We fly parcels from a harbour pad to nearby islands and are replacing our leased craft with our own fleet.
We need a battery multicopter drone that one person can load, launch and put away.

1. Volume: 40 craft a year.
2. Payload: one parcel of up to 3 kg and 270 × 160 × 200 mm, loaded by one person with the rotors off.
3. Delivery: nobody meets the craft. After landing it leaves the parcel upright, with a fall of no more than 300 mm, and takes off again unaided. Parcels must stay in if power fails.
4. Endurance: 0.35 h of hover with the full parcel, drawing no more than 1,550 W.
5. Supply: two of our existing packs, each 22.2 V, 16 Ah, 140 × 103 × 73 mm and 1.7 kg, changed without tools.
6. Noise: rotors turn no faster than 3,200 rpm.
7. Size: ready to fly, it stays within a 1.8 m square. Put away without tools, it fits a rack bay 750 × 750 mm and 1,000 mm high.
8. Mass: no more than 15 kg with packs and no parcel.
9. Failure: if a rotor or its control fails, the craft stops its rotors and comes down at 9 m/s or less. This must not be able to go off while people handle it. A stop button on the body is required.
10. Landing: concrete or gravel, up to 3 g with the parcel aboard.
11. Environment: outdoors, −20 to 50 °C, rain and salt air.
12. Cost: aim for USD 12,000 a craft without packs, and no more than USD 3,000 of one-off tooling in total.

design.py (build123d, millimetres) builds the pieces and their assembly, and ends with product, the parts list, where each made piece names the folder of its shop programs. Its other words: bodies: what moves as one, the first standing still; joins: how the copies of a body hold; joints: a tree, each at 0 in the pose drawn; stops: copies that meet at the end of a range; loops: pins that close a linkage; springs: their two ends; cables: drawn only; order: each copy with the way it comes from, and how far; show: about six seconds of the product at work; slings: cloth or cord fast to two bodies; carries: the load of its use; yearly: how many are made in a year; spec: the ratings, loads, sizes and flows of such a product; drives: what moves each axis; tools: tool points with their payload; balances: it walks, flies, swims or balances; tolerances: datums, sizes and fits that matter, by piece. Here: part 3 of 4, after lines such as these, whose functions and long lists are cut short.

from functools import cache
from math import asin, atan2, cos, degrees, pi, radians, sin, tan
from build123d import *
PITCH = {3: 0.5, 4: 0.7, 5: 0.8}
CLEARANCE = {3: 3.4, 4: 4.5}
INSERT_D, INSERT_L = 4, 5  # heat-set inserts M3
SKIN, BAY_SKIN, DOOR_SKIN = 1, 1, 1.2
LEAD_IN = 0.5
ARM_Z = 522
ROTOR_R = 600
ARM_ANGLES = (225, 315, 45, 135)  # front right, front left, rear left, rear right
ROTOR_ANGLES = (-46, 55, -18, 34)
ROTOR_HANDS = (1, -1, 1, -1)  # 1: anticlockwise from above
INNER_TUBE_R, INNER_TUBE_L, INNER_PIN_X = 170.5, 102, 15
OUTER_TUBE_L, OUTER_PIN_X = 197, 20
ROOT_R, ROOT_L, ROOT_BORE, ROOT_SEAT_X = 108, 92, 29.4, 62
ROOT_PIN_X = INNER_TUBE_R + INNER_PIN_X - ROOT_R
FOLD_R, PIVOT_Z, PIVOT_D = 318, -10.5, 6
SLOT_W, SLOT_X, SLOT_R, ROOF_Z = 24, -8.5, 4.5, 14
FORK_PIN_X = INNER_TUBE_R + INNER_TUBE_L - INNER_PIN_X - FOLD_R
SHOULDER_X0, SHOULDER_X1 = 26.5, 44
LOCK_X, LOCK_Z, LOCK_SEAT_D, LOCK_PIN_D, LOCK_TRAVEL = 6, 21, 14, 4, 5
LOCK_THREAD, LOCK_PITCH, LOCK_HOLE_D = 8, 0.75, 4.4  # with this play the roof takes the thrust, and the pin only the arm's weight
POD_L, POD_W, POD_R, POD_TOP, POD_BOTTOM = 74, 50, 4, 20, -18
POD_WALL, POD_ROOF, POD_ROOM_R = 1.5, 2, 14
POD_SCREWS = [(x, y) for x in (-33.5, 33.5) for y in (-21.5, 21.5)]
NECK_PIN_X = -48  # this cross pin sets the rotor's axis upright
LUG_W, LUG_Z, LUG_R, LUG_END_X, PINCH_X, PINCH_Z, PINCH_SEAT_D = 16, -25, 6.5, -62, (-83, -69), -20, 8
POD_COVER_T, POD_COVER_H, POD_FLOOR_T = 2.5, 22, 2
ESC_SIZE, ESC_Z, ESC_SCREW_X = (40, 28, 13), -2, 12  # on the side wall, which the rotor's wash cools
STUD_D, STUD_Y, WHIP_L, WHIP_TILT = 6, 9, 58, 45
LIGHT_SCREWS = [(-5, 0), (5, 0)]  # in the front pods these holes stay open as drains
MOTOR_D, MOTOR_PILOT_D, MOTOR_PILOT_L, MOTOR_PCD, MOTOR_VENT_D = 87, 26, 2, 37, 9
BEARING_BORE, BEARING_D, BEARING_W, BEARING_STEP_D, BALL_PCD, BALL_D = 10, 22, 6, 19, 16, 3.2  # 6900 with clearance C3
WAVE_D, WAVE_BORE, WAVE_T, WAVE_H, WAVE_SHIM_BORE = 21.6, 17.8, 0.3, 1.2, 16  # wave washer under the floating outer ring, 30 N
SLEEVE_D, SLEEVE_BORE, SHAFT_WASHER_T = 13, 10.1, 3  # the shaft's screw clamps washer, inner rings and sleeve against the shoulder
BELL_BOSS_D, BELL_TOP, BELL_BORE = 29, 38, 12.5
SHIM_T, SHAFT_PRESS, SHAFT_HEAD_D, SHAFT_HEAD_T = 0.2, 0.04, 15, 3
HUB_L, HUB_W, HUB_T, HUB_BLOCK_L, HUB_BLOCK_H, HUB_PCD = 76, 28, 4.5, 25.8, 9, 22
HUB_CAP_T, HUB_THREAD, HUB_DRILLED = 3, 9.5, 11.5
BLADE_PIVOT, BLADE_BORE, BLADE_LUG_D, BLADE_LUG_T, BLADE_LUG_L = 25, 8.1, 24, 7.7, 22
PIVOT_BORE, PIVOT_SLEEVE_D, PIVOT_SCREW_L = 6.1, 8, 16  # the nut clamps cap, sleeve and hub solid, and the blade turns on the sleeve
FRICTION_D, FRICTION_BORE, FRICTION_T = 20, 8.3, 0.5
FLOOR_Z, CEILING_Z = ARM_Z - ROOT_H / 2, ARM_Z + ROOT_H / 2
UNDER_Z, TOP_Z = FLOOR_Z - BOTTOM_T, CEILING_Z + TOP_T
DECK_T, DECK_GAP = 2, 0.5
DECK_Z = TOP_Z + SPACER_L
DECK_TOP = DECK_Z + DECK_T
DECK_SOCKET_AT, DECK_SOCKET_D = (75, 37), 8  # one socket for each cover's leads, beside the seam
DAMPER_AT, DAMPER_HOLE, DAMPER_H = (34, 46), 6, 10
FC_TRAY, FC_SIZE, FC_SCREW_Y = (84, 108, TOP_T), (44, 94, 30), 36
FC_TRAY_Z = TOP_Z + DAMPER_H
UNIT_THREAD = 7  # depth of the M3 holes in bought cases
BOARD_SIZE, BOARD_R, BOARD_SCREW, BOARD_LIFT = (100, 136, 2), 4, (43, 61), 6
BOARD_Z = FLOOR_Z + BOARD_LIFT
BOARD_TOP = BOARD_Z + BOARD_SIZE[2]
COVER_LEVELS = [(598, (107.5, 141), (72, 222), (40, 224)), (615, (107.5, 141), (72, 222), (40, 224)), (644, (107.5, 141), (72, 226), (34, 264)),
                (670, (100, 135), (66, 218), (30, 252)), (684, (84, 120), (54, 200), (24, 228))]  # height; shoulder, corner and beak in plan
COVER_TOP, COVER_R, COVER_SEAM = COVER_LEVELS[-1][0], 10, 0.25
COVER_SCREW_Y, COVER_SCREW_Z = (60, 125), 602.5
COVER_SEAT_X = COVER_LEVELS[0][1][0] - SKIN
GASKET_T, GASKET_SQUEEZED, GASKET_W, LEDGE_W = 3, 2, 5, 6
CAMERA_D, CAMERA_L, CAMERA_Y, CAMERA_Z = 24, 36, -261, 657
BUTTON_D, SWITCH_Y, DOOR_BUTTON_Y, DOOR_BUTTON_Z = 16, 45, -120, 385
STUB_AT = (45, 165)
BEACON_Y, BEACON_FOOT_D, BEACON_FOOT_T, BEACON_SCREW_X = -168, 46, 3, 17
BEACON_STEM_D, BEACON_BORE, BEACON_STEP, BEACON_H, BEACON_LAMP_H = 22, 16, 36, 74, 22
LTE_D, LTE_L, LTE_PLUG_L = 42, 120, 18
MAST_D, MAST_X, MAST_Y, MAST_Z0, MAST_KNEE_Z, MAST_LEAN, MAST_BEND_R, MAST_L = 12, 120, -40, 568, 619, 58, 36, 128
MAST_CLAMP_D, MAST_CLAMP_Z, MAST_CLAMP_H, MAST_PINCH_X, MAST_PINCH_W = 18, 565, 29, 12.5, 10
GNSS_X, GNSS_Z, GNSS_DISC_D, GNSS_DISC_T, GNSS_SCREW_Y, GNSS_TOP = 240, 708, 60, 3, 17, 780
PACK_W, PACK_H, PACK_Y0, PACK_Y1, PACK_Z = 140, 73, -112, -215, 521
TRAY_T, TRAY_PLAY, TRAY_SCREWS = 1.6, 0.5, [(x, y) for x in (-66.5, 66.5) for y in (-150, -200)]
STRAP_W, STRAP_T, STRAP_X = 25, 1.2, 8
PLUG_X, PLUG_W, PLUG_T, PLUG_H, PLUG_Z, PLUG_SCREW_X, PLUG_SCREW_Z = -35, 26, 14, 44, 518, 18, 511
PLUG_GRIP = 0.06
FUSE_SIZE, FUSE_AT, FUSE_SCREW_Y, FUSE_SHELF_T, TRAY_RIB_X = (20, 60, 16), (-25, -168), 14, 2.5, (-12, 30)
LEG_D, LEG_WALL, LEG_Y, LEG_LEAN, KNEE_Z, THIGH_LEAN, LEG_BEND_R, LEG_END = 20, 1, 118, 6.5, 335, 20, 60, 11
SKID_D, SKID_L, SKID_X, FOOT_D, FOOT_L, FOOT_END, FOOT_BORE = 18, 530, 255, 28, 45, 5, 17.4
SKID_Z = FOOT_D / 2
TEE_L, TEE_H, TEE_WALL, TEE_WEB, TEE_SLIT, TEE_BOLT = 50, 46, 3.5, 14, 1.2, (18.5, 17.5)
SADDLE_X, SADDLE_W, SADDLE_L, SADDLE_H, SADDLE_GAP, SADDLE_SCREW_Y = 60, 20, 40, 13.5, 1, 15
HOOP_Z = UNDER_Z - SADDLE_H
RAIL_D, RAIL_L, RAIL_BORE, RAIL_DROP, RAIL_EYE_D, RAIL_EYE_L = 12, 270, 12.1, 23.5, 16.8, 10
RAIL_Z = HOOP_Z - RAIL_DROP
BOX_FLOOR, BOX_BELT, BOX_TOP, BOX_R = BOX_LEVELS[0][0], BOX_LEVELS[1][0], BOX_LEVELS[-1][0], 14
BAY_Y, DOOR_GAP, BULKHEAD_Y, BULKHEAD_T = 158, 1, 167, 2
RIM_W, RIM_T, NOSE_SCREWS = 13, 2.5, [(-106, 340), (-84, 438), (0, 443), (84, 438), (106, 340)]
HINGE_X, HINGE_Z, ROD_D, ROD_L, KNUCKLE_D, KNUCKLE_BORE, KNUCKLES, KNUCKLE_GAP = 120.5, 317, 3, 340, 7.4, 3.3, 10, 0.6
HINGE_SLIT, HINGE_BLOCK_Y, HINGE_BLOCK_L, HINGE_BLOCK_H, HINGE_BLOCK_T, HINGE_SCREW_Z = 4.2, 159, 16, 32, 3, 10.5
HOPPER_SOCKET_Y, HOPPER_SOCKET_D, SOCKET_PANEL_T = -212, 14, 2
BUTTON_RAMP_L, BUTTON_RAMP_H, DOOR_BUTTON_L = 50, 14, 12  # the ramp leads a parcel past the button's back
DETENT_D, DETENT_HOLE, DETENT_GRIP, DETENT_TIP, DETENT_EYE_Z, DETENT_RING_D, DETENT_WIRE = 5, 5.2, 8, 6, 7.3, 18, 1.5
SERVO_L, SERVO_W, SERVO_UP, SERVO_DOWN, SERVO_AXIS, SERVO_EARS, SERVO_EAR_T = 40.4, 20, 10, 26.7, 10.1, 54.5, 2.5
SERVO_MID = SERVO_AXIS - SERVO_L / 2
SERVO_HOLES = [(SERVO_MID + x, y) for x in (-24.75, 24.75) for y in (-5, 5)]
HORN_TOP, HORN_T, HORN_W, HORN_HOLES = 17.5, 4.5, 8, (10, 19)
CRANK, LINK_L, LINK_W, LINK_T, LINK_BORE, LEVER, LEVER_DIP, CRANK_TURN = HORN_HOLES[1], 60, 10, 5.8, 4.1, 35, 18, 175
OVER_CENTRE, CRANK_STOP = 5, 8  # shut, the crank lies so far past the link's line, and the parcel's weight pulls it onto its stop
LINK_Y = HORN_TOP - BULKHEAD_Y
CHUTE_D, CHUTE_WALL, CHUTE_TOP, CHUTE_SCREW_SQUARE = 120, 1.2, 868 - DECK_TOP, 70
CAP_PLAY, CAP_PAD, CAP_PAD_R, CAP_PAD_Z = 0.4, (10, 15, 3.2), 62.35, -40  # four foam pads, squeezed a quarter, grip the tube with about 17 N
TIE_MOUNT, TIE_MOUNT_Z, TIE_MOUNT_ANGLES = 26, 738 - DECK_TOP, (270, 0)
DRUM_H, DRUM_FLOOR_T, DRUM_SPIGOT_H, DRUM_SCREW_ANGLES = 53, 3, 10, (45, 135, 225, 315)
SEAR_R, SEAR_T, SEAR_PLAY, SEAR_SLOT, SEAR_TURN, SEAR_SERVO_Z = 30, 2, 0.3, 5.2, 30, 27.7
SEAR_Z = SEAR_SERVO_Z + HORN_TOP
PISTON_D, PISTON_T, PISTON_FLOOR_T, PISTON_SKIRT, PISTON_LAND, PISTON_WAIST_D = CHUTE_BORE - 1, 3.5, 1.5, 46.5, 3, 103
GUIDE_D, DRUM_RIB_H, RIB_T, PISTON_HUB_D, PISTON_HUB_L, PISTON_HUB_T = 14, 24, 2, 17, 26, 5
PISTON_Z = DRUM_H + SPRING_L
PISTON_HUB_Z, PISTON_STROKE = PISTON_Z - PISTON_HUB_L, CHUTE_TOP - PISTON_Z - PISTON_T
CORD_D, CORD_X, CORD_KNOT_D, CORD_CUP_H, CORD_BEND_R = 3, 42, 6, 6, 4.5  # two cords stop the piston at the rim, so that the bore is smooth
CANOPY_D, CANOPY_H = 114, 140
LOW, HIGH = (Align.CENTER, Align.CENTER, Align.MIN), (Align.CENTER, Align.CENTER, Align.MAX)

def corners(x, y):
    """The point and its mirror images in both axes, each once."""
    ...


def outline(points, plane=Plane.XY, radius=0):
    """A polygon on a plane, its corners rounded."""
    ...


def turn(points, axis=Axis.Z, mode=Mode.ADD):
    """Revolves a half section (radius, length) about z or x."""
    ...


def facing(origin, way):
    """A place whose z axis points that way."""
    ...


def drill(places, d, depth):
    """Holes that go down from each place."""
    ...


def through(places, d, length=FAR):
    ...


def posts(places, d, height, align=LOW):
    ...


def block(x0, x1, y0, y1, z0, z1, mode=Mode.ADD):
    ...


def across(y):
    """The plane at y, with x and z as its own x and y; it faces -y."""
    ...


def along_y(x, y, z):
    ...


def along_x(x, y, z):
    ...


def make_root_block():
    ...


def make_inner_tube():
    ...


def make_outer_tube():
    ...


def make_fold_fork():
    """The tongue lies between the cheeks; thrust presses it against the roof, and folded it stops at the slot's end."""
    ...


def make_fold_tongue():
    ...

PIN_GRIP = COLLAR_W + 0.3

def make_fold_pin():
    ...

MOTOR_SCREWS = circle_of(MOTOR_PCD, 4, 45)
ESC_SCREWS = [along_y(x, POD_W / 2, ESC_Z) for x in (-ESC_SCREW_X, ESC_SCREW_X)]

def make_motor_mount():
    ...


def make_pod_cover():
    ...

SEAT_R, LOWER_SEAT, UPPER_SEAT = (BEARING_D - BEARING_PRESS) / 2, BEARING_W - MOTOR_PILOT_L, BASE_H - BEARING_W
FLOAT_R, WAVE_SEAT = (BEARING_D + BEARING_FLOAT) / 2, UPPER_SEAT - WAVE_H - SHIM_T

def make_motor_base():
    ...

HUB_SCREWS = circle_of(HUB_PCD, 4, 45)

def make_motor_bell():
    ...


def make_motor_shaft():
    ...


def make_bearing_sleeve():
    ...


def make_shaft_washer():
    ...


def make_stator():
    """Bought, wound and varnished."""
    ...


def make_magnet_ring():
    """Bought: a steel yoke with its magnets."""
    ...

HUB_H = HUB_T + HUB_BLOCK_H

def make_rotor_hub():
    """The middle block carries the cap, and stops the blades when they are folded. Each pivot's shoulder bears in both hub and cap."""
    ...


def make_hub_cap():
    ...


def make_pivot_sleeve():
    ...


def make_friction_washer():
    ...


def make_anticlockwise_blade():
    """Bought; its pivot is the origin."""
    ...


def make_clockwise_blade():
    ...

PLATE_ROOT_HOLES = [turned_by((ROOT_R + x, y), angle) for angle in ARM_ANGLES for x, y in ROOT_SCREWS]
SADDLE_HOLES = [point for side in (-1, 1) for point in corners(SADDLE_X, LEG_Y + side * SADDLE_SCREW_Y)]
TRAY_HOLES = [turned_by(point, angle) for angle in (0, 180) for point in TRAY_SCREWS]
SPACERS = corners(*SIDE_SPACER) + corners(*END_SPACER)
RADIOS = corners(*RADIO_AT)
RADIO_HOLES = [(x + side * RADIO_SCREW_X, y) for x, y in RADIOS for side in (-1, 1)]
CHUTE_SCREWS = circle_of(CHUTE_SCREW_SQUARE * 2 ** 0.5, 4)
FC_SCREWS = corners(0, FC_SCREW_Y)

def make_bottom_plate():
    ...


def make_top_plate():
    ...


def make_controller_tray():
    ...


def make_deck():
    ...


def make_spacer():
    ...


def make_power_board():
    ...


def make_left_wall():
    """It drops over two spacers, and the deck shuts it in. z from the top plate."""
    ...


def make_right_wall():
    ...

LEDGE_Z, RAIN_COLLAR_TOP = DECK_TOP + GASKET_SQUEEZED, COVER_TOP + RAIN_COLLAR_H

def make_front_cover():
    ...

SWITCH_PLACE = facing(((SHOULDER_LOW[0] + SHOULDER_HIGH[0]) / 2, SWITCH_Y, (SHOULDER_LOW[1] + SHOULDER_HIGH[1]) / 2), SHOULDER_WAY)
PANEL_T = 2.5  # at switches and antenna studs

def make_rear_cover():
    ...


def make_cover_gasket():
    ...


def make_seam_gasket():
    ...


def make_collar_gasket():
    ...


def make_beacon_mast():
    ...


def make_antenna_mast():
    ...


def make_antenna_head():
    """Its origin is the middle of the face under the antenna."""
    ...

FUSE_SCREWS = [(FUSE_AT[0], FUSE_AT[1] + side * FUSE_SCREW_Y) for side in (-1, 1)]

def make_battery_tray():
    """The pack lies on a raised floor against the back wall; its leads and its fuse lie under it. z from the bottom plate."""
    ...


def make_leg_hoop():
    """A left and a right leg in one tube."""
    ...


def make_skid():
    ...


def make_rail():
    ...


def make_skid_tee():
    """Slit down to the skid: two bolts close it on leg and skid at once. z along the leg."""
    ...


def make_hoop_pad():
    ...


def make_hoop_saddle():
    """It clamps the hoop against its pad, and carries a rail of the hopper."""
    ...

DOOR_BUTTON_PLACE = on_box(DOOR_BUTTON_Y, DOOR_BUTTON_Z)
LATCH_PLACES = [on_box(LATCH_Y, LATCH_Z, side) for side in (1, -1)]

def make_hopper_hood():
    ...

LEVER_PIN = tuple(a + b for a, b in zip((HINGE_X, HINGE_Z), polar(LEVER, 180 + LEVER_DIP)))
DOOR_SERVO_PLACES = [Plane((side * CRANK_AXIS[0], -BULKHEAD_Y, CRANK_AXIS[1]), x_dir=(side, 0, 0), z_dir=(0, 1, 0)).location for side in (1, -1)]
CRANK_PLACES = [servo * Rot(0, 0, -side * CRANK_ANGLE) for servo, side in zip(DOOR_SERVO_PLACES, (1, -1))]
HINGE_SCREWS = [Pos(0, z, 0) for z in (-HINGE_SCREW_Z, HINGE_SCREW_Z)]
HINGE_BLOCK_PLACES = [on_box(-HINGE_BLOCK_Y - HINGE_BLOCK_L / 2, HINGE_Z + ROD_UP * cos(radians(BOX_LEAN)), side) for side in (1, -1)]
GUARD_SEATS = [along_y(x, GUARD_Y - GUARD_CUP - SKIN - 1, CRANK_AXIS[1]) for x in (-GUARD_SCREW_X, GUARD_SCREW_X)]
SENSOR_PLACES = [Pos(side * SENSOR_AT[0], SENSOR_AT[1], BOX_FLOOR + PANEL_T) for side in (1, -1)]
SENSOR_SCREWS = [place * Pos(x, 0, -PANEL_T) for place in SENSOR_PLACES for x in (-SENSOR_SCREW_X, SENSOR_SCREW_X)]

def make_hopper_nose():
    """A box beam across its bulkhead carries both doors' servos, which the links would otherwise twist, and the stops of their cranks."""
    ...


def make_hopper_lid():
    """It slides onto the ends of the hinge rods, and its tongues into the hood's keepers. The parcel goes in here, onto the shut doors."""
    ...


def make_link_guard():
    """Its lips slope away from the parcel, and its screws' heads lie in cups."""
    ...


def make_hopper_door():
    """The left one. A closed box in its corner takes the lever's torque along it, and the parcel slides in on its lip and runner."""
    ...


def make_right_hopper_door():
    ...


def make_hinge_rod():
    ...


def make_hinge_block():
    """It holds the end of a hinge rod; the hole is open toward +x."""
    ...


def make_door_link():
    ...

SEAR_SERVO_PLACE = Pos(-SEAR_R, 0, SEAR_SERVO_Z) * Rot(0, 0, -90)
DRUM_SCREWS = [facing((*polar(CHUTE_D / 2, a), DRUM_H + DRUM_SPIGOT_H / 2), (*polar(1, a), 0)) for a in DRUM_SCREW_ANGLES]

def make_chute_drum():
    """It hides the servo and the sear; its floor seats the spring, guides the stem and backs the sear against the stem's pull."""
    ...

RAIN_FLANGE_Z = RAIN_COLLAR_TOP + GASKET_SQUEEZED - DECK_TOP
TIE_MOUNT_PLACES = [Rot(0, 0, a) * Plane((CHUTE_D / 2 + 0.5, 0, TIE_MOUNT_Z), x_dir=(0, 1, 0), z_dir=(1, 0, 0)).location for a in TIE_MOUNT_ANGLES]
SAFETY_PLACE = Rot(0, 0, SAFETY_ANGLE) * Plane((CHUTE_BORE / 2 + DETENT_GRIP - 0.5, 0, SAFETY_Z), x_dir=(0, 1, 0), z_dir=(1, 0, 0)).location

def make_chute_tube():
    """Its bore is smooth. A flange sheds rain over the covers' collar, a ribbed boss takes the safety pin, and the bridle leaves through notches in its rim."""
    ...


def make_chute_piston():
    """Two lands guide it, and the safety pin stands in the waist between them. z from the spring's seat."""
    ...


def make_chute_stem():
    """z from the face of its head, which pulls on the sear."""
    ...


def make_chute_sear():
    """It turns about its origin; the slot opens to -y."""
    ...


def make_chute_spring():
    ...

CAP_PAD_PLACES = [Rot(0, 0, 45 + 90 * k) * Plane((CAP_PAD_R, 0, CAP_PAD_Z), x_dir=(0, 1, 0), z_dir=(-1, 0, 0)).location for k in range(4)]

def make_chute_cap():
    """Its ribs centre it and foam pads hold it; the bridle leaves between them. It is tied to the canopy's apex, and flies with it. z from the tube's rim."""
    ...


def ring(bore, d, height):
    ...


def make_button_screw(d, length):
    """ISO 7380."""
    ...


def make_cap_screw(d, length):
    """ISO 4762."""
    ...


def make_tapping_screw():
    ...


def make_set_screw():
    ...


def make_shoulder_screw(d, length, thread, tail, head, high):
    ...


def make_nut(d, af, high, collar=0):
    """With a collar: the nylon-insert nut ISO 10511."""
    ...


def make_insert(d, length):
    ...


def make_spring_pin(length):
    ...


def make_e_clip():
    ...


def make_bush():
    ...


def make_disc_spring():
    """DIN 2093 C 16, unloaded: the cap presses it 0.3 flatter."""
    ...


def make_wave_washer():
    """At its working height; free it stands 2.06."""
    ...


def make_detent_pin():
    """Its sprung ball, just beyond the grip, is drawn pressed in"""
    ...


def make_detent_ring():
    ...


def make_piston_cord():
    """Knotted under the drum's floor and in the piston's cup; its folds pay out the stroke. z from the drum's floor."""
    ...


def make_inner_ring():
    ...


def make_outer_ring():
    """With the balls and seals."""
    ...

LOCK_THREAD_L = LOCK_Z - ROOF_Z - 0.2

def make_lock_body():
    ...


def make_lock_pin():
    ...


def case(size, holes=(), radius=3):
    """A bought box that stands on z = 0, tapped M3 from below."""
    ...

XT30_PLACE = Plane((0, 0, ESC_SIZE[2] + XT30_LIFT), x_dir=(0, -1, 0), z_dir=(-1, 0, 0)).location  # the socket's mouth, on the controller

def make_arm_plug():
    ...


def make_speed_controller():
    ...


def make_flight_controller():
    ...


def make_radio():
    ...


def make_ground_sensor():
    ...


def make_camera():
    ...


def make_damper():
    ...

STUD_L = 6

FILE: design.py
def make_whip(length, tilt=0):
    """An antenna on a bulkhead stud; its knuckle is set to a tilt toward +y."""
    with BuildPart() as whip:
        turn([(0, -STUD_L), (STUD_D / 2, -STUD_L, 0.4), (STUD_D / 2, 0), (4.5, 0), (4.5, 8, 0.8), (3.5, 8), (3.5, 13, 1.5), (0, 13)])
        with Locations(Pos(0, 0, 10) * Rot(-tilt, 0, 0)):
            Cone(3, 2, length, align=LOW)
    return whip.part


def make_position_light():
    """Two pegs locate it; its lead passes through the longer one."""
    with BuildPart() as light:
        with BuildSketch():
            SlotOverall(34, 18, rotation=90)
        extrude(amount=10)
        fillet(light.edges().group_by(Axis.Z)[-1], 5)
        posts([(0, STUD_Y)], STUD_D, STUD_L, HIGH)
        posts([(0, -STUD_Y)], STUD_D, POD_FLOOR_T, HIGH)
        drill([facing((x, y, 0), (0, 0, -1)) for x, y in LIGHT_SCREWS], 3, UNIT_THREAD)
    return light.part


def make_gnss_antenna():
    with BuildPart() as antenna:
        turn([(0, 0), (24, 0), (24, 9, 2), (11, 9, 2), (11, GNSS_TOP - GNSS_Z, 2), (0, GNSS_TOP - GNSS_Z)])
        drill([facing((x, y, 0), (0, 0, -1)) for x, y in corners(0, GNSS_SCREW_Y)], 3, UNIT_THREAD)
    return antenna.part


def make_lte_antenna():
    with BuildPart() as antenna:
        turn([(0, -LTE_PLUG_L), (BEACON_BORE / 2 - 0.1, -LTE_PLUG_L, LEAD_IN), (BEACON_BORE / 2 - 0.1, 0), (LTE_D / 2, 0, 6), (LTE_D / 2, LTE_L, 4), (0, LTE_L)])
        drill([along_y(0, BEACON_BORE / 2, -LTE_PLUG_L / 2)], 3, UNIT_THREAD)
    return antenna.part


def make_beacon():
    with BuildPart() as beacon:
        turn([(BEACON_STEM_D / 2 + 0.1, 0), (17, 0, 3), (17, BEACON_LAMP_H, 3), (BEACON_STEM_D / 2 + 0.1, BEACON_LAMP_H)])
    return beacon.part


def make_push_button(thread_l=14, depth=24):
    with BuildPart() as button:
        turn([(0, -depth), (5, -depth), (5, -thread_l), (BUTTON_D / 2, -thread_l, LEAD_IN), (BUTTON_D / 2, 0), (10.5, 0), (10.5, 3, 1), (7.5, 3), (7.5, 8, 1.5), (0, 8)])
    return button.part


def make_tie_mount():
    with BuildPart() as mount:
        Box(TIE_MOUNT, TIE_MOUNT, 1.5, align=LOW)
        Box(12, 12, 5, align=LOW)
        block(-2.5, 2.5, -6, 6, 1.5, 3.5, Mode.SUBTRACT)
    return mount.part


FLANGE_T, COUPLING_L, SOCKET_THREAD_L, SOCKET_DEPTH, ELBOW_Z, ELBOW_L = 2, 6, 7, 11, 13, 20  # round connectors; the plug's lead leaves toward +y


def connector_key(d, play=0):
    """A round nose with one flat, so that the plug goes in one way only."""
    with BuildSketch() as key:
        Circle(d / 2 - 1.5 - play)
        with Locations((0, d / 2 - 2.3 - play)):
            Rectangle(d, d, align=(Align.CENTER, Align.MIN), mode=Mode.SUBTRACT)
    return key.sketch


def make_panel_socket(d):
    top = FLANGE_T + COUPLING_L
    with BuildPart() as socket:
        turn([(0, -SOCKET_DEPTH), (d / 2 - 1.5, -SOCKET_DEPTH), (d / 2 - 1.5, -SOCKET_THREAD_L), (d / 2, -SOCKET_THREAD_L, 0.4), (d / 2, 0), (d / 2 + 2, 0), (d / 2 + 2, FLANGE_T),
              (d / 2, FLANGE_T), (d / 2, top, 0.4), (0, top)])
        extrude(Plane.XY.offset(top) * connector_key(d), amount=-COUPLING_L, mode=Mode.SUBTRACT)
    return socket.part


def make_elbow_plug(d):
    """With its coupling ring; it stands on the socket's flange."""
    floor = FLANGE_T + COUPLING_L + 0.5
    with BuildPart() as plug:
        turn([(d / 2, FLANGE_T, 0.3), (d / 2 + 2, FLANGE_T), (d / 2 + 2, floor + 1, 0.8), (d / 2, floor + 1), (d / 2, ELBOW_Z + d / 3 + 1, 1.5), (0, ELBOW_Z + d / 3 + 1), (0, floor), (d / 2, floor)])
        extrude(Plane.XY.offset(floor) * connector_key(d, 0.1), amount=-COUPLING_L)
        posts([along_y(0, 0, ELBOW_Z)], d / 2 + 1.5, ELBOW_L)
    return plug.part


def make_cap_pad():
    with BuildPart() as pad:
        Box(*CAP_PAD, align=LOW)
    return pad.part


def make_standoff():
    """Male and female M3, 5.5 across flats; its stud points up."""
    with BuildPart() as standoff:
        with BuildSketch():
            RegularPolygon(2.75, 6, major_radius=False)
        extrude(amount=BOARD_LIFT)
        turn([(0, BOARD_LIFT), (1.5, BOARD_LIFT), (1.5, BOARD_LIFT + 6, 0.3), (0, BOARD_LIFT + 6)])
        drill([facing((0, 0, 0), (0, 0, -1))], 3, 4.5)
    return standoff.part


def make_pack():
    with BuildPart() as pack:
        Box(PACK_W, PACK_Y0 - PACK_Y1, PACK_H, align=LOW)
        fillet(pack.edges().filter_by(Axis.Z), 10)
        fillet(pack.edges().group_by(Axis.Z)[-1], 3)
    return pack.part


def make_strap():
    """Round the pack, the tray's floor and its back wall."""
    low, high, back = PACK_Z - TRAY_T, PACK_Z + PACK_H, PACK_Y0 + TRAY_T
    loop = lambda t: [(PACK_Y1 - t, low - t), (back + t, low - t), (back + t, high + t), (PACK_Y1 - t, high + t)]
    with BuildPart() as strap:
        extrude(outline(loop(STRAP_T), Plane.YZ, STRAP_T), amount=STRAP_W / 2, both=True)
        extrude(outline(loop(0), Plane.YZ), amount=STRAP_W / 2, both=True, mode=Mode.SUBTRACT)
    return strap.part


def make_pack_socket():
    """Its origin is the middle of its mouth; its flange lies toward +y."""
    with BuildPart() as socket:
        block(-PLUG_W / 2, PLUG_W / 2, -PLUG_T / 2, PLUG_T / 2, -24, 0)
        block(-PLUG_SCREW_X - 4, PLUG_SCREW_X + 4, PLUG_T / 2 - 2.5, PLUG_T / 2, PLUG_SCREW_Z - PLUG_Z - 5, PLUG_SCREW_Z - PLUG_Z + 5)
        extrude(plug_nose(), amount=-10, mode=Mode.SUBTRACT)
        through([along_y(x, 0, PLUG_SCREW_Z - PLUG_Z) for x in (-PLUG_SCREW_X, PLUG_SCREW_X)], CLEARANCE[3])
    return socket.part


def plug_nose(grip=0):
    """Two corners are cut, so that it goes in one way only."""
    y = 4.5 + grip / 2
    return outline([(-10, -y), (7, -y), (10, -2), (10, 2), (7, y), (-10, y)])


def make_pack_plug():
    with BuildPart() as plug:
        add(case((PLUG_W, PLUG_T - 2, PLUG_H)))
        extrude(plug_nose(PLUG_GRIP), amount=-9.5)
    return plug.part


def make_foot():
    with BuildPart() as foot:
        turn([(0, FOOT_END), (FOOT_D / 2, FOOT_END), (FOOT_D / 2, FOOT_END - FOOT_L, 3), (FOOT_BORE / 2, FOOT_END - FOOT_L, 1), (FOOT_BORE / 2, 0), (0, 0)])
        fillet(foot.edges().group_by(Axis.Z)[-1], 6)
    return foot.part


def make_canopy():
    with BuildPart() as canopy:
        turn([(0, 0), (CANOPY_D / 2, 0, 3), (CANOPY_D / 2, CANOPY_H, 6), (0, CANOPY_H)])
    return canopy.part


def make_servo_case():
    """With its eyelets in the ears' holes of 4.4; the lead leaves at +x."""
    with BuildPart() as servo:
        with Locations((SERVO_MID, 0, -SERVO_DOWN)):
            Box(SERVO_L, SERVO_W, SERVO_UP + SERVO_DOWN, align=LOW)
        fillet(servo.edges().filter_by(Axis.Z), 1)
        with BuildSketch():
            with Locations((SERVO_MID, 0)):
                RectangleRounded(SERVO_EARS, SERVO_W - 2, 1.6)
            with Locations(*SERVO_HOLES):
                Circle(CLEARANCE[3] / 2, mode=Mode.SUBTRACT)
        extrude(amount=SERVO_EAR_T)
        posts([(0, 0, SERVO_UP)], 13, 1.6)
        drill([(0, 0, SERVO_UP + 1.6)], 6, 8)
    return servo.part


def make_servo_arm():
    """The splined output with its aluminium arm."""
    with BuildPart() as arm:
        posts([(0, 0, SERVO_UP - 6.3)], 5.9, HORN_TOP - SERVO_UP + 6.3)
        with BuildSketch(Plane.XY.offset(HORN_TOP)):
            Circle(6)
            with Locations((CRANK / 2, 0)):
                SlotCenterToCenter(CRANK, HORN_W)
            with Locations(*[(x, 0) for x in HORN_HOLES]):
                Circle(1.5, mode=Mode.SUBTRACT)
        extrude(amount=-HORN_T)
    return arm.part


# ---------------------------------------------------------------- places

FLIP = Rot(180, 0, 0)
ENDS = [Rot(0, 0, 0), Rot(0, 0, 180)]  # front or left, then rear or right
ARMS = [Pos(0, 0, ARM_Z) * Rot(0, 0, angle) for angle in ARM_ANGLES]
FOLDS = [arm * Pos(FOLD_R, 0, 0) for arm in ARMS]
PODS = [arm * Pos(ROTOR_R, 0, 0) for arm in ARMS]
POD_COVERS = [pod * Pos(0, 0, POD_BOTTOM) for pod in PODS]
POD_FLOORS = [cover * Pos(0, 0, -POD_COVER_H) * FLIP for cover in POD_COVERS]
MOTORS = [pod * Pos(0, 0, POD_TOP) for pod in PODS]
ROTORS = [motor * Rot(0, 0, turn_to - arm) for motor, turn_to, arm in zip(MOTORS, ROTOR_ANGLES, ARM_ANGLES)]
HUBS = [rotor * Pos(0, 0, BELL_TOP) for rotor in ROTORS]
PIVOTS = [hub * end * Pos(BLADE_PIVOT, 0, HUB_T) for hub in HUBS for end in ENDS]
BLADES = [pivot * Pos(0, 0, FRICTION_T + BLADE_LUG_T / 2) for pivot in PIVOTS]
BEARING_Z = (-MOTOR_PILOT_L, UPPER_SEAT)
SADDLES = [Pos(x, y, HOOP_Z) * ENDS[x < 0] for x, y in corners(SADDLE_X, LEG_Y)]
TEES = [end * Pos(SKID_X, y, SKID_Z) * Rot(0, -LEG_LEAN, 0) for end in ENDS for y in (-LEG_Y, LEG_Y)]
TEE_BOLTS = [(y, TEE_BOLT[1]) for y in (-TEE_BOLT[0], TEE_BOLT[0])]
SIDES = (1, -1)  # left, right
COVER_SCREWS = [(side, end * y) for end in (-1, 1) for side in SIDES for y in COVER_SCREW_Y]
MAST_PINCHES = [(side * (MAST_X + MAST_PINCH_X), MAST_CLAMP_Z + MAST_CLAMP_H / 2) for side in SIDES]
HEADS = [Pos(side * GNSS_X, MAST_Y, GNSS_Z) * end for side, end in zip(SIDES, ENDS)]
SEAM_GASKETS = [Plane((side * CHUTE_D / 2, (GASKET_T - GASKET_SQUEEZED + side * GASKET_T) / 2, LEDGE_Z), x_dir=(side, 0, 0), z_dir=(0, -side, 0)).location for side in SIDES]
BEACON = Pos(0, BEACON_Y, COVER_TOP)
STUBS = [Pos(side * STUB_AT[0], STUB_AT[1], COVER_TOP) * Rot(0, 0, -90 * side) for side in SIDES]
PLUGS = [end * Pos(PLUG_X, PACK_Y1 - PLUG_T / 2, PLUG_Z) for end in ENDS]
CHUTE = Pos(0, 0, DECK_TOP)
ESCS = [pod * across(POD_W / 2 - POD_WALL).location * Pos(0, ESC_Z) for pod in PODS]
SEAR_SERVO = CHUTE * SEAR_SERVO_PLACE
SEAR_ARM = SEAR_SERVO * Rot(0, 0, 90)
SEAR = SEAR_ARM * Pos(0, 0, HORN_TOP)
LINKS = [crank * Pos(CRANK, 0, HORN_TOP) * Rot(0, 0, -side * OVER_CENTRE) for crank, side in zip(CRANK_PLACES, SIDES)]  # at the crank's pin
DETENTS = [*(place * end for place, end in zip(LATCH_PLACES, ENDS)), CHUTE * SAFETY_PLACE]  # left and right on the lid, then the safety pin
DETENT_RINGS = [pin * Pos(0, (DETENT_WIRE - DETENT_RING_D) / 2, DETENT_EYE_Z) for pin in DETENTS]
HOPPER_SOCKET = Pos(0, HOPPER_SOCKET_Y, BOX_TOP)
DECK_SOCKETS = [end * Pos(*DECK_SOCKET_AT, DECK_TOP) for end in ENDS]  # rear, front
HINGE_BLOCKS = [end * place for end in ENDS for place in HINGE_BLOCK_PLACES]
BUTTONS = [SWITCH_PLACE, DOOR_BUTTON_PLACE]


def copies(part, places):
    return [place * part for place in places]


def each(frames, places):
    return [frame * place for frame in frames for place in places]


def on_top(points, z):
    return [Pos(x, y, z) for x, y in points]


def below(points, z):
    return [Pos(x, y, z) * FLIP for x, y in points]


if __name__ == "__main__":
    m3x6, m3x8, m3x16, m4x8 = make_button_screw(3, 6), make_button_screw(3, 8), make_button_screw(3, 16), make_button_screw(4, 8)
    m3_nut, m4_nut, m5_nut = make_nut(3, 5.5, 2.4, 1.6), make_nut(4, 7, 3.2, 1.8), make_nut(5, 8, 4.7, 1.5)
    stud_nut, tapping = make_nut(STUD_D, 10, 2), make_tapping_screw()
    radio, sensor, foot = make_radio(), make_ground_sensor(), make_foot()
    servo_case, servo_arm, detent_pin, detent_ring = make_servo_case(), make_servo_arm(), make_detent_pin(), make_detent_ring()
    assembly = Compound(children=[
        Pos(0, 0, UNDER_Z) * make_bottom_plate(),  # Bottom plate-1
        Pos(0, 0, CEILING_Z) * make_top_plate(),  # Top plate-1

        Pos(0, 0, DECK_Z) * make_deck(),  # Deck-1
        *copies(make_spacer(), on_top(SPACERS, TOP_Z)),  # Spacer
        *copies(m3x8, below(SPACERS, CEILING_Z) + on_top(SPACERS, DECK_TOP)),  # Spacer screw, thread lock
        *copies(make_root_block(), each(ARMS, [Pos(ROOT_R, 0, 0)])),  # Root block
        *copies(m4x8, below(PLATE_ROOT_HOLES, UNDER_Z) + on_top(PLATE_ROOT_HOLES, TOP_Z)),  # Root screw, thread lock
        *copies(make_inner_tube(), each(ARMS, [Pos(INNER_TUBE_R, 0, 0)])),  # Inner arm tube
        *copies(make_spring_pin(35), each(ARMS, [Pos(ROOT_R + ROOT_PIN_X, 0, 0), Pos(FOLD_R + FORK_PIN_X, 0, 0)])),  # Socket pin
        *copies(make_fold_fork(), FOLDS),  # Fold fork
        *copies(make_bush(), each(FOLDS, [facing((0, side * SLOT_W / 2, PIVOT_Z), (0, -side, 0)) for side in SIDES])),  # Fold bush
        *copies(make_fold_tongue(), FOLDS),  # Fold tongue
        *copies(make_fold_pin(), each(FOLDS, [along_y(0, PIN_GRIP / 2, PIVOT_Z)])),  # Fold pin
        *copies(make_e_clip(), each(FOLDS, [Plane((0, -PIN_GRIP / 2, PIVOT_Z), x_dir=(0, 0, 1), z_dir=(0, -1, 0)).location])),  # Fold clip
        *copies(make_lock_body(), each(FOLDS, [Pos(LOCK_X, 0, LOCK_Z)])),  # Lock body
        *copies(make_lock_pin(), each(FOLDS, [Pos(LOCK_X, 0, LOCK_Z)])),  # Lock pin
        *copies(make_outer_tube(), each(FOLDS, [Pos(SHOULDER_X1, 0, 0)])),  # Outer arm tube
        *copies(make_spring_pin(30), each(FOLDS, [Pos(SHOULDER_X1 + OUTER_PIN_X, 0, 0)])),  # Spigot pin
        *copies(make_motor_mount(), PODS),  # Motor mount
        *copies(make_spring_pin(35), each(PODS, [Pos(NECK_PIN_X, 0, -0.5)])),  # Mount pin
        *copies(make_cap_screw(4, 16), each(PODS, [along_y(x, LUG_W / 2, PINCH_Z) for x in PINCH_X])),  # Pinch screw, thread lock
        *copies(make_pod_cover(), POD_COVERS),  # Pod cover
        *copies(m3x8, each(POD_COVERS, below(POD_SCREWS, -POD_COVER_T))),  # Pod screw, nylon patch
        *copies(make_speed_controller(), ESCS),  # Speed controller
        *copies(make_arm_plug(), each(ESCS, [XT30_PLACE])),  # Arm plug
        *copies(m3x8, each(PODS, ESC_SCREWS)),  # Speed controller screw, nylon patch
        *copies(make_whip(WHIP_L), each(POD_FLOORS[:2], [Pos(0, -STUD_Y, 0)])),  # Whip antenna
        *copies(make_whip(WHIP_L, WHIP_TILT), each(POD_FLOORS[:2], [Pos(0, STUD_Y, 0)])),  # Tilted whip antenna
        *copies(make_position_light(), POD_FLOORS[2:]),  # Position light
        *copies(m3x8, each(POD_FLOORS[2:], below(LIGHT_SCREWS, -POD_FLOOR_T))),  # Light screw, nylon patch
        *copies(stud_nut, each(POD_FLOORS[:2], below(corners(0, STUD_Y), -POD_FLOOR_T)) + each(STUBS, below([(0, 0)], -PANEL_T))),  # Stud nut
        *copies(make_motor_base(), MOTORS),  # Motor base
        *copies(m4x8, each(MOTORS, below(MOTOR_SCREWS, -POD_ROOF))),  # Motor screw, thread lock
        *copies(ring(7.5, MOTOR_VENT_D + 0.2, 12), each(MOTORS, [Pos(0, MOTOR_PCD / 2, -POD_ROOF - 2)])),  # Lead grommet
        *copies(make_stator(), MOTORS),  # Motor stator
        *copies(make_outer_ring(), each(MOTORS, [Pos(0, 0, z) for z in BEARING_Z])),  # Bearing outer ring
        *copies(make_inner_ring(), each(MOTORS, [Pos(0, 0, z) for z in BEARING_Z])),  # Bearing inner ring
        *copies(ring(WAVE_SHIM_BORE, BEARING_D - 0.1, SHIM_T), each(MOTORS, [Pos(0, 0, WAVE_SEAT)])),  # Bearing shim
        *copies(make_wave_washer(), each(MOTORS, [Pos(0, 0, WAVE_SEAT + SHIM_T)])),  # Wave washer
        *copies(make_bearing_sleeve(), each(ROTORS, [Pos(0, 0, LOWER_SEAT)])),  # Bearing sleeve
        *copies(make_motor_bell(), ROTORS),  # Motor bell
        *copies(make_magnet_ring(), ROTORS),  # Motor magnet ring
        *copies(make_motor_shaft(), ROTORS),  # Motor shaft
        *copies(make_shaft_washer(), each(ROTORS, below([(0, 0)], -MOTOR_PILOT_L))),  # Shaft washer
        *copies(make_button_screw(4, 10), each(ROTORS, below([(0, 0)], -MOTOR_PILOT_L - SHAFT_WASHER_T))),  # Shaft screw, thread lock
        *copies(make_rotor_hub(), HUBS),  # Rotor hub
        *copies(make_hub_cap(), each(HUBS, [Pos(0, 0, HUB_H)])),  # Hub cap
        *copies(make_cap_screw(3, 25), each(HUBS, on_top(HUB_SCREWS, HUB_H + HUB_CAP_T))),  # Hub screw, thread lock
        *copies(make_pivot_sleeve(), PIVOTS),  # Pivot sleeve
        *copies(make_friction_washer(), PIVOTS),  # Friction washer
        *copies(make_anticlockwise_blade(), [blade for k, blade in enumerate(BLADES) if ROTOR_HANDS[k // 2] > 0]),  # Anticlockwise propeller blade
        *copies(make_clockwise_blade(), [blade for k, blade in enumerate(BLADES) if ROTOR_HANDS[k // 2] < 0]),  # Clockwise propeller blade
        *copies(ring(PIVOT_SLEEVE_D + 0.2, 14, SHIM_T), each(PIVOTS, [Pos(0, 0, FRICTION_T + BLADE_LUG_T)])),  # Blade shim
        *copies(make_disc_spring(), each(PIVOTS, [Pos(0, 0, FRICTION_T + BLADE_LUG_T + SHIM_T)])),  # Disc spring
        *copies(make_shoulder_screw(6, PIVOT_SCREW_L, 5, 9.5, 10, 4.5), each(PIVOTS, [Pos(0, 0, HUB_BLOCK_H + HUB_CAP_T - PIVOT_SCREW_L)])),  # Pivot screw
        *copies(ring(5.3, 10, 1), each(PIVOTS, below([(0, 0)], -HUB_T))),  # Pivot washer
        *copies(m5_nut, each(PIVOTS, below([(0, 0)], -HUB_T - 1))),  # Pivot nut
        Pos(0, 0, BOARD_Z) * make_power_board(),  # Power board-1
        *copies(make_standoff(), on_top(corners(*BOARD_SCREW), FLOOR_Z)),  # Board standoff
        *copies(make_nut(3, 5.5, 2.4), on_top(corners(*BOARD_SCREW), BOARD_TOP)),  # Board nut, thread lock
        *copies(m3x6, below(corners(*BOARD_SCREW), UNDER_Z)),  # Board screw, nylon patch
        *copies(make_damper(), on_top(corners(*DAMPER_AT), TOP_Z)),  # Damper
        Pos(0, 0, FC_TRAY_Z) * make_controller_tray(),  # Controller tray-1
        Pos(0, 0, FC_TRAY_Z + FC_TRAY[2]) * make_flight_controller(),  # Flight controller-1
        *copies(m3x6, below(FC_SCREWS, FC_TRAY_Z)),  # Controller screw, nylon patch
        Pos(*RADIOS[0], DECK_TOP) * radio,  # Satellite receiver-1
        Pos(*RADIOS[1], DECK_TOP) * radio,  # Control radio-1
        Pos(*RADIOS[2], DECK_TOP) * radio,  # Mobile modem-1
        Pos(*RADIOS[3], DECK_TOP) * radio,  # Parachute trigger-1
        *copies(m3x8, below(RADIO_HOLES, DECK_Z)),  # Radio screw, nylon patch
        *copies(make_panel_socket(DECK_SOCKET_D), DECK_SOCKETS),  # Deck socket
        *copies(make_nut(DECK_SOCKET_D, 11, 2.5), each(DECK_SOCKETS, below([(0, 0)], -DECK_T))),  # Deck socket nut
        *copies(make_elbow_plug(DECK_SOCKET_D), DECK_SOCKETS),  # Cover plug
        Pos(0, 0, TOP_Z) * make_left_wall(),  # Left wall-1
        Pos(0, 0, TOP_Z) * make_right_wall(),  # Right wall-1
        *copies(make_insert(3, INSERT_L), [facing((side * COVER_SEAT_X, y, COVER_SCREW_Z), (side, 0, 0)) for side, y in COVER_SCREWS]),  # Wall insert
        Pos(0, 0, DECK_TOP) * make_cover_gasket(),  # Cover gasket-1
        *copies(make_seam_gasket(), SEAM_GASKETS),  # Seam gasket
        Pos() * make_front_cover(),  # Front cover-1
        Pos() * make_rear_cover(),  # Rear cover-1
        *copies(m3x6, [facing((side * COVER_LEVELS[0][1][0], y, COVER_SCREW_Z), (side, 0, 0)) for side, y in COVER_SCREWS]),  # Cover screw, nylon patch
        along_y(0, CAMERA_Y, CAMERA_Z) * make_camera(),  # Nose camera-1
        BEACON * make_beacon_mast(),  # Beacon mast-1
        *copies(tapping, each([BEACON], on_top(corners(BEACON_SCREW_X, 0), BEACON_FOOT_T))),  # Beacon screw
        BEACON * Pos(0, 0, BEACON_STEP) * make_beacon(),  # Beacon-1
        BEACON * Pos(0, 0, BEACON_H) * make_lte_antenna(),  # Modem antenna-1
        BEACON * along_y(0, BEACON_STEM_D / 2, BEACON_H - LTE_PLUG_L / 2) * m3x8,  # Modem antenna screw, nylon patch-1
        *copies(make_whip(30, 15), STUBS),  # Stub antenna
        BUTTONS[0] * make_push_button(),  # Stop button-1
        BUTTONS[1] * make_push_button(DOOR_BUTTON_L - 4, DOOR_BUTTON_L),  # Door button-1
        *copies(make_nut(BUTTON_D, 19, 2.5), each(BUTTONS, below([(0, 0)], -PANEL_T))),  # Button nut
        *copies(make_antenna_mast(), [Pos(side * MAST_X, MAST_Y, MAST_Z0) * end for side, end in zip(SIDES, ENDS)]),  # Antenna mast
        *copies(m3x16, [facing((x, MAST_Y - MAST_PINCH_W / 2, z), (0, -1, 0)) for x, z in MAST_PINCHES]),  # Mast screw
        *copies(m3_nut, [along_y(x, MAST_Y + MAST_PINCH_W / 2, z) for x, z in MAST_PINCHES]),  # Mast nut
        *copies(make_antenna_head(), HEADS),  # Antenna head
        *copies(make_gnss_antenna(), HEADS),  # Satellite antenna
        *copies(m3x8, each(HEADS, below(corners(0, GNSS_SCREW_Y), -GNSS_DISC_T))),  # Antenna screw, nylon patch
        *copies(make_battery_tray(), each(ENDS, [Pos(0, 0, FLOOR_Z)])),  # Battery tray
        *copies(tapping, below(TRAY_HOLES, UNDER_Z)),  # Tray screw
        *copies(case(FUSE_SIZE, corners(0, FUSE_SCREW_Y)), each(ENDS, [Pos(*FUSE_AT, FLOOR_Z + FUSE_SHELF_T)])),  # Main fuse
        *copies(m3x8, each(ENDS, below(FUSE_SCREWS, FLOOR_Z))),  # Fuse screw, nylon patch
        *copies(make_pack(), each(ENDS, [Pos(0, (PACK_Y0 + PACK_Y1) / 2, PACK_Z)])),  # Battery pack
        *copies(make_strap(), each(ENDS, [Pos(STRAP_X, 0, 0)])),  # Battery strap
        *copies(make_pack_socket(), PLUGS),  # Battery socket
        *copies(tapping, each(PLUGS, [facing((x, PLUG_T / 2 - 2.5, PLUG_SCREW_Z - PLUG_Z), (0, -1, 0)) for x in (-PLUG_SCREW_X, PLUG_SCREW_X)])),  # Socket screw
        *copies(make_pack_plug(), PLUGS),  # Battery plug
        *copies(make_leg_hoop(), [Pos(0, y, HOOP_Z) for y in (-LEG_Y, LEG_Y)]),  # Leg hoop
        *copies(make_hoop_pad(), SADDLES),  # Hoop pad
        *copies(make_hoop_saddle(), SADDLES),  # Hoop saddle
        *copies(make_button_screw(4, 25), on_top(SADDLE_HOLES, FLOOR_Z)),  # Saddle screw, thread lock
        *copies(make_skid_tee(), TEES),  # Skid tee
        *copies(make_cap_screw(4, 20), each(TEES, [along_x(TEE_WEB / 2, y, z) for y, z in TEE_BOLTS])),  # Tee screw
        *copies(m4_nut, each(TEES, [facing((-TEE_WEB / 2, y, z), (-1, 0, 0)) for y, z in TEE_BOLTS])),  # Tee nut
        *copies(make_skid(), [Pos(side * SKID_X, -SKID_L / 2, SKID_Z) * Rot(0, 0, 90) for side in SIDES]),  # Skid
        *copies(foot, [facing((side * SKID_X, -SKID_L / 2, SKID_Z), (0, -1, 0)) for side in SIDES]),  # Front skid cap
        *copies(foot, [along_y(side * SKID_X, SKID_L / 2, SKID_Z) for side in SIDES]),  # Rear skid cap
        *copies(make_rail(), [Pos(side * SADDLE_X, -RAIL_L / 2, RAIL_Z) * Rot(0, 0, 90) for side in SIDES]),  # Hopper rail
        *copies(make_set_screw(), each(SADDLES, [along_x(RAIL_D / 2 + 5, 0, -RAIL_DROP)])),  # Rail screw, thread lock
        Pos() * make_hopper_hood(),  # Hopper hood-1
        Pos() * make_hopper_nose(),  # Hopper nose-1
        *copies(tapping, [along_y(x, RIM_T - BAY_Y, z) for x, z in NOSE_SCREWS]),  # Nose screw
        HOPPER_SOCKET * make_panel_socket(HOPPER_SOCKET_D),  # Hopper socket-1
        HOPPER_SOCKET * below([(0, 0)], -SOCKET_PANEL_T)[0] * make_nut(HOPPER_SOCKET_D, 17, 2.5),  # Hopper socket nut-1
        HOPPER_SOCKET * make_elbow_plug(HOPPER_SOCKET_D),  # Hopper plug-1
        SENSOR_PLACES[0] * sensor,  # Range finder-1
        SENSOR_PLACES[1] * sensor,  # Landing camera-1
        *copies(m3x8, each(SENSOR_SCREWS, [FLIP])),  # Sensor screw, nylon patch
        Pos() * make_hopper_lid(),  # Hopper lid-1
        *copies(detent_pin, DETENTS[:2]),  # Lid pin
        *copies(detent_ring, DETENT_RINGS[:2]),  # Lid pin ring
        Pos() * make_hopper_door(),  # Hopper door-1
        Pos() * make_right_hopper_door(),  # Right hopper door-1
        *copies(make_insert(3, INSERT_L), [along_y(side * LEVER_PIN[0], LINK_Y, LEVER_PIN[1]) for side in SIDES]),  # Door insert
        *copies(make_hinge_rod(), each(ENDS, [along_y(HINGE_X, 0, HINGE_Z)])),  # Hinge rod
        *copies(make_hinge_block(), HINGE_BLOCKS),  # Hinge block
        *copies(tapping, each(HINGE_BLOCKS, [place * Pos(0, 0, HINGE_BLOCK_T) for place in HINGE_SCREWS])),  # Hinge screw
        *copies(servo_case, DOOR_SERVO_PLACES),  # Servo case
        *copies(servo_arm, CRANK_PLACES),  # Servo arm
        *copies(tapping, each(DOOR_SERVO_PLACES, on_top(SERVO_HOLES, SERVO_EAR_T)) + each([SEAR_SERVO], below(SERVO_HOLES, 0))),  # Servo screw
        *copies(make_door_link(), each(LINKS, [Pos(-LINK_L, 0, 0.1)])),  # Door link
        *copies(make_shoulder_screw(4, 6, 3, 7, 7, 3), each(LINKS, [Pos(), Pos(-LINK_L, 0, 0)])),  # Link screw, thread lock
        Pos() * make_link_guard(),  # Link guard-1
        *copies(tapping, each(GUARD_SEATS, [Pos(0, 0, SKIN + 1)])),  # Guard screw
        CHUTE * make_chute_drum(),  # Parachute drum-1
        *copies(make_insert(4, 6), below(CHUTE_SCREWS, DECK_TOP)),  # Drum insert
        *copies(m4x8, below(CHUTE_SCREWS, DECK_Z)),  # Drum screw, nylon patch
        SEAR_SERVO * servo_case,  # Sear servo case-1
        SEAR_ARM * servo_arm,  # Sear servo arm-1
        SEAR * make_chute_sear(),  # Parachute sear-1
        *copies(m3x6, each([SEAR], on_top([(x, 0) for x in HORN_HOLES], SEAR_T))),  # Sear screw, thread lock
        CHUTE * Pos(0, 0, DRUM_H) * make_chute_spring(),  # Parachute spring-1
        CHUTE * Pos(0, 0, SEAR_Z) * make_chute_stem(),  # Parachute stem-1
        CHUTE * Pos(0, 0, PISTON_Z) * make_chute_piston(),  # Parachute piston-1
        CHUTE * Pos(0, 0, PISTON_HUB_Z + PISTON_HUB_T) * m5_nut,  # Stem nut-1
        *copies(make_piston_cord(), each([CHUTE], [end * Pos(CORD_X, 0, DRUM_H) for end in ENDS])),  # Piston cord
        CHUTE * make_chute_tube(),  # Parachute tube-1
        DETENTS[2] * detent_pin,  # Safety pin-1
        DETENT_RINGS[2] * detent_ring,  # Safety pin ring-1
        CHUTE * Pos(0, 0, RAIN_FLANGE_Z - GASKET_T) * make_collar_gasket(),  # Collar gasket-1
        *copies(tapping, each([CHUTE], DRUM_SCREWS)),  # Tube screw
        *copies(make_tie_mount(), each([CHUTE], TIE_MOUNT_PLACES)),  # Tie mount
        CHUTE * Pos(0, 0, PISTON_Z + PISTON_T) * make_canopy(),  # Parachute canopy-1
        CHUTE * Pos(0, 0, CHUTE_TOP) * make_chute_cap(),  # Parachute cap-1
        *copies(make_cap_pad(), each([CHUTE * Pos(0, 0, CHUTE_TOP)], CAP_PAD_PLACES)),  # Cap pad
    ])


# ---------------------------------------------------------------- product

ALU, STAINLESS = "aluminium 6061-T6", "stainless steel 303"
BLACK_ALU, BLACK, WHITE = "black anodised", "black plastic", "white plastic"
LOCKED, PATCH = ", thread lock", ", nylon patch"  # the patch locks screws that are opened often, or that go into plastic cases
SERVO = "hobby servo standard 60 g, digital, 180 deg, 2 N m, with potentiometer and aluminium arm"
SEAR_SERVO_UNIT = "hobby servo standard 65 g, digital, 270 deg, 3.2 N m, with potentiometer and aluminium arm"
DETENT = "detent pin 5 x 8 with ring, stainless"
MOTOR = "frameless outrunner motor 79 x 13, 36 slots, 42 poles, 85 KV, 44 V, 3.5 N m peak, sensorless"
PLUNGER = "mini index plunger M8x0.75, pin 4, travel 5, with rest position"
X, Y, Z = [1, 0, 0], [0, 1, 0], [0, 0, 1]


def made(name, material, finish, folder=None, **more):
    return {name: {"folder": folder or name.lower().replace(" ", "_"), "material": material, "finish": finish, **more}}


def bought(name, what, material, finish, grams, **more):
    return {name: {"bought": what, "material": material, "finish": finish, "grams": grams, **more}}


def standard(what, *names, finish="stainless steel"):
    return {name: {"bought": what, "material": "stainless steel 304", "finish": finish} for name in names}


def thread(d, start, end, male=False, pitch=None):
    return {"male": male, "d": d, "pitch": pitch or PITCH[d], "from": list(start), "to": list(end)}


def tapped_below(points):
    return [thread(3, (x, y, 0), (x, y, UNIT_THREAD)) for x, y in points]


def nth(name, k=0, count=1):
    """The copies of a piece that belong to the arm, end or side k."""
    return [f"{name}-{k * count + i + 1}" for i in range(count)]


def one(name, k=0):
    return f"{name}-{k + 1}"


def every(name, count):
    return nth(name, 0, count)


def at(place, x=0, y=0, z=0):
    return [round(v, 3) for v in (place * Pos(x, y, z)).position]


def way(place, x=0, y=0, z=0):
    return [round(v, 5) for v in (place * Pos(x, y, z)).position - place.position]


def put(names, source=None, travel=30, **more):
    step = {"put": [names] if isinstance(names, str) else names, **more}
    return {**step, "from": list(source), "travel": travel} if source else step


def minus(vector):
    return [-v for v in vector]


DOWN, PIN_PULL, LID_PULL = minus(Z), 25, 130
STUD_THREAD = thread(STUD_D, (0, 0, 0), (0, 0, -STUD_L), True, 0.75)
HORN_THREADS = [thread(3, (x, 0, HORN_TOP), (x, 0, HORN_TOP - HORN_T)) for x in HORN_HOLES]


def connector(place, plug, d, pitch, rating, grams):
    """A panel socket, its nut and its plug."""
    coupling = (0, 0, FLANGE_T), (0, 0, FLANGE_T + COUPLING_L)
    return {**bought(f"{place} socket", f"sealed keyed panel socket M{d}, {rating}", "PA6", BLACK, grams[0],
                     threads=[thread(d, (0, 0, 0), (0, 0, -SOCKET_THREAD_L), True, pitch), thread(d, *coupling, True, pitch)]),
            **bought(f"{place} socket nut", f"thin panel nut M{d}x{pitch:g}, 2.5 thick", "PA6", BLACK, 0.3, threads=[thread(d, (0, 0, 0), (0, 0, 2.5), pitch=pitch)]),
            **bought(plug, f"sealed keyed cable plug M{d}, angled, {rating}", "PA6", BLACK, grams[1], threads=[thread(d, *coupling, pitch=pitch)])}


pieces = {
    **made("Bottom plate", ALU, BLACK_ALU), **made("Top plate", ALU, BLACK_ALU), **made("Controller tray", ALU, BLACK_ALU), **made("Deck", "phenolic laminate", BLACK),
    **made("Spacer", ALU, BLACK_ALU), **made("Root block", ALU, BLACK_ALU), **made("Inner arm tube", ALU, "white paint"), **made("Outer arm tube", ALU, "white paint"),
    **made("Fold fork", ALU, BLACK_ALU, threads=[thread(LOCK_THREAD, (LOCK_X, 0, LOCK_Z), (LOCK_X, 0, ROOF_Z), pitch=LOCK_PITCH)]), **made("Fold tongue", ALU, BLACK_ALU),
    **made("Fold pin", STAINLESS, "stainless steel"), **made("Motor mount", ALU, BLACK_ALU), **made("Pod cover", "PA12", BLACK),
    **made("Motor base", ALU, BLACK_ALU), **made("Motor bell", ALU, BLACK_ALU), **made("Motor shaft", STAINLESS, "stainless steel"),
    **made("Bearing sleeve", ALU, BLACK_ALU), **made("Shaft washer", ALU, BLACK_ALU), **made("Pivot sleeve", STAINLESS, "stainless steel"),
    **made("Rotor hub", ALU, BLACK_ALU), **made("Hub cap", ALU, BLACK_ALU), **made("Friction washer", "acetal (POM)", WHITE), **made("Power board", "FR4", "green"),
    **made("Left wall", "PA12", BLACK), **made("Right wall", "PA12", BLACK), **made("Front cover", "PA12", "white paint"), **made("Rear cover", "PA12", "white paint"),
    **made("Cover gasket", "foam", "black"), **made("Seam gasket", "foam", "black"), **made("Collar gasket", "foam", "black"),
    **made("Beacon mast", "PA12", BLACK), **made("Antenna mast", ALU, BLACK_ALU), **made("Antenna head", "PA12", BLACK),
    **made("Battery tray", "PA12", BLACK), **made("Leg hoop", ALU, "white paint"), **made("Hoop pad", "PA12", BLACK), **made("Hoop saddle", ALU, BLACK_ALU),
    **made("Skid tee", "PA12", BLACK), **made("Skid", ALU, BLACK_ALU), **made("Hopper rail", ALU, BLACK_ALU),
    **made("Hopper hood", "PA12", "white paint"), **made("Hopper nose", "PA12", "white paint"), **made("Hopper door", "PA12", "white paint"),
    **made("Right hopper door", "PA12", "white paint"), **made("Hopper lid", "PA12", "white paint"), **made("Link guard", "PA12", WHITE),
    **made("Hinge rod", ALU, BLACK_ALU), **made("Hinge block", "PA12", BLACK), **made("Door link", "acetal (POM)", BLACK),
    **made("Parachute drum", "PA12", BLACK), **made("Parachute tube", "PA12", "#26282c plastic"), **made("Parachute piston", "PA12", BLACK), **made("Parachute cap", "PA12", BLACK),
    **made("Parachute stem", STAINLESS, "stainless steel"), **made("Parachute sear", "stainless steel 304", "black ptfe"), **made("Parachute spring", "spring steel", "zinc steel"),
    **standard("ISO7380 M3x6", "Controller screw" + PATCH, "Cover screw" + PATCH, "Board screw" + PATCH, "Sear screw" + LOCKED),
    **standard("ISO7380 M3x8", "Spacer screw" + LOCKED, "Pod screw" + PATCH, "Speed controller screw" + PATCH, "Light screw" + PATCH, "Radio screw" + PATCH,
               "Modem antenna screw" + PATCH, "Antenna screw" + PATCH, "Sensor screw" + PATCH, "Fuse screw" + PATCH),

    **standard("ISO7380 M3x16", "Mast screw"), **standard("ISO7380 M4x8", "Root screw" + LOCKED, "Motor screw" + LOCKED, "Drum screw" + PATCH), **standard("ISO7380 M4x10", "Shaft screw" + LOCKED),
    **standard("ISO7380 M4x25", "Saddle screw" + LOCKED), **standard("ISO4762 M3x25", "Hub screw" + LOCKED), **standard("ISO4762 M4x16", "Pinch screw" + LOCKED),
    **standard("ISO4762 M4x20", "Tee screw"), **standard("ISO4026 M4x5", "Rail screw" + LOCKED), **standard("ISO10511 M3", "Mast nut"), **standard("ISO4032 M3", "Board nut" + LOCKED),
    **standard("ISO10511 M4", "Tee nut"), **standard("ISO7040 M5", "Stem nut", "Pivot nut"), **standard("ISO7089 M5", "Pivot washer"), **standard("DIN6799 5", "Fold clip"),
    **standard("TAPPING 2.9x9.5", "Beacon screw", "Tray screw", "Socket screw", "Nose screw", "Hinge screw", "Servo screw", "Guard screw", "Tube screw"),
    "Wall insert": {"bought": "INSERT M3x5"}, "Door insert": {"bought": "INSERT M3x5"}, "Drum insert": {"bought": "INSERT M4x6"},
    "Bearing outer ring": {"bought": "BEARING 6900"}, "Bearing inner ring": {"bought": "BEARING 6900"},
    **bought("Socket pin", "slotted spring pin ISO 8752 3 x 35", "stainless steel", "blackened steel", 1.2),
    **bought("Mount pin", "slotted spring pin ISO 8752 3 x 35", "stainless steel", "blackened steel", 1.2),
    **bought("Spigot pin", "slotted spring pin ISO 8752 3 x 30", "stainless steel", "stainless steel", 1),
    **bought("Fold bush", "flanged plain bush 6 x 8 x 6, flange 12, plastic", "filled pa6 with solid lubricant", "dark grey plastic", 0.28),
    **bought("Lock body", PLUNGER, "stainless steel", "blackened steel", 4, threads=[thread(LOCK_THREAD, (0, 0, 0), (0, 0, -LOCK_THREAD_L), True, LOCK_PITCH)]),
    **bought("Lock pin", PLUNGER, "hardened stainless steel pin, with a pa6 knob", "black", 4),
    **bought("Speed controller", "potted brushless speed controller 12S, 52 V 40 A, PWM, with a thermal pad and an XT30 socket", "aluminium", "dark grey paint", 39, threads=tapped_below(corners(ESC_SCREW_X, 0))),
    **bought("Arm plug", "XT30 cable plug, 2 poles, 30 A", "PA6", "#e0c020 plastic", 1),
    **bought("Whip antenna", "whip antenna 2.4 GHz on a bulkhead stud", "TPU", BLACK, 5, threads=[STUD_THREAD]),
    **bought("Tilted whip antenna", "whip antenna 900 MHz with knuckle, on a bulkhead stud", "TPU", BLACK, 5, threads=[STUD_THREAD]),
    **bought("Stub antenna", "stub antenna 2.4 GHz with knuckle, on a bulkhead stud", "TPU", BLACK, 3, threads=[STUD_THREAD]),
    **bought("Position light", "LED position light 12 V 1 W", "PC", "#202428 plastic", 6, threads=tapped_below(LIGHT_SCREWS)),
    **bought("Stud nut", "thin panel nut M6x0.75, hexagon 10, 2 thick, brass", "brass", "nickel", 1, threads=[thread(STUD_D, (0, 0, 0), (0, 0, 2), pitch=0.75)]),
    **bought("Motor stator", MOTOR, "electrical steel and copper", "copper", 176), **bought("Motor magnet ring", MOTOR, "steel and magnets", "black paint", 85),
    **bought("Bearing shim", "shim ring 16 x 22 x 0.2, stainless, DIN 988", "stainless steel", "stainless steel", 0.3),
    **bought("Wave washer", "wave spring washer for bearing 608, 21.6 x 17.8 x 0.3, 30 N, stainless", "stainless spring steel 301", "stainless steel", 0.28, flexible=True),
    **bought("Blade shim", "shim ring 8 x 14 x 0.2, stainless, DIN 988", "stainless steel", "stainless steel", 0.16),
    **bought("Disc spring", "disc spring DIN 2093 C, 16 x 8.2 x 0.4, 154 N, stainless", "stainless spring steel 301", "stainless steel", 0.47, flexible=True),
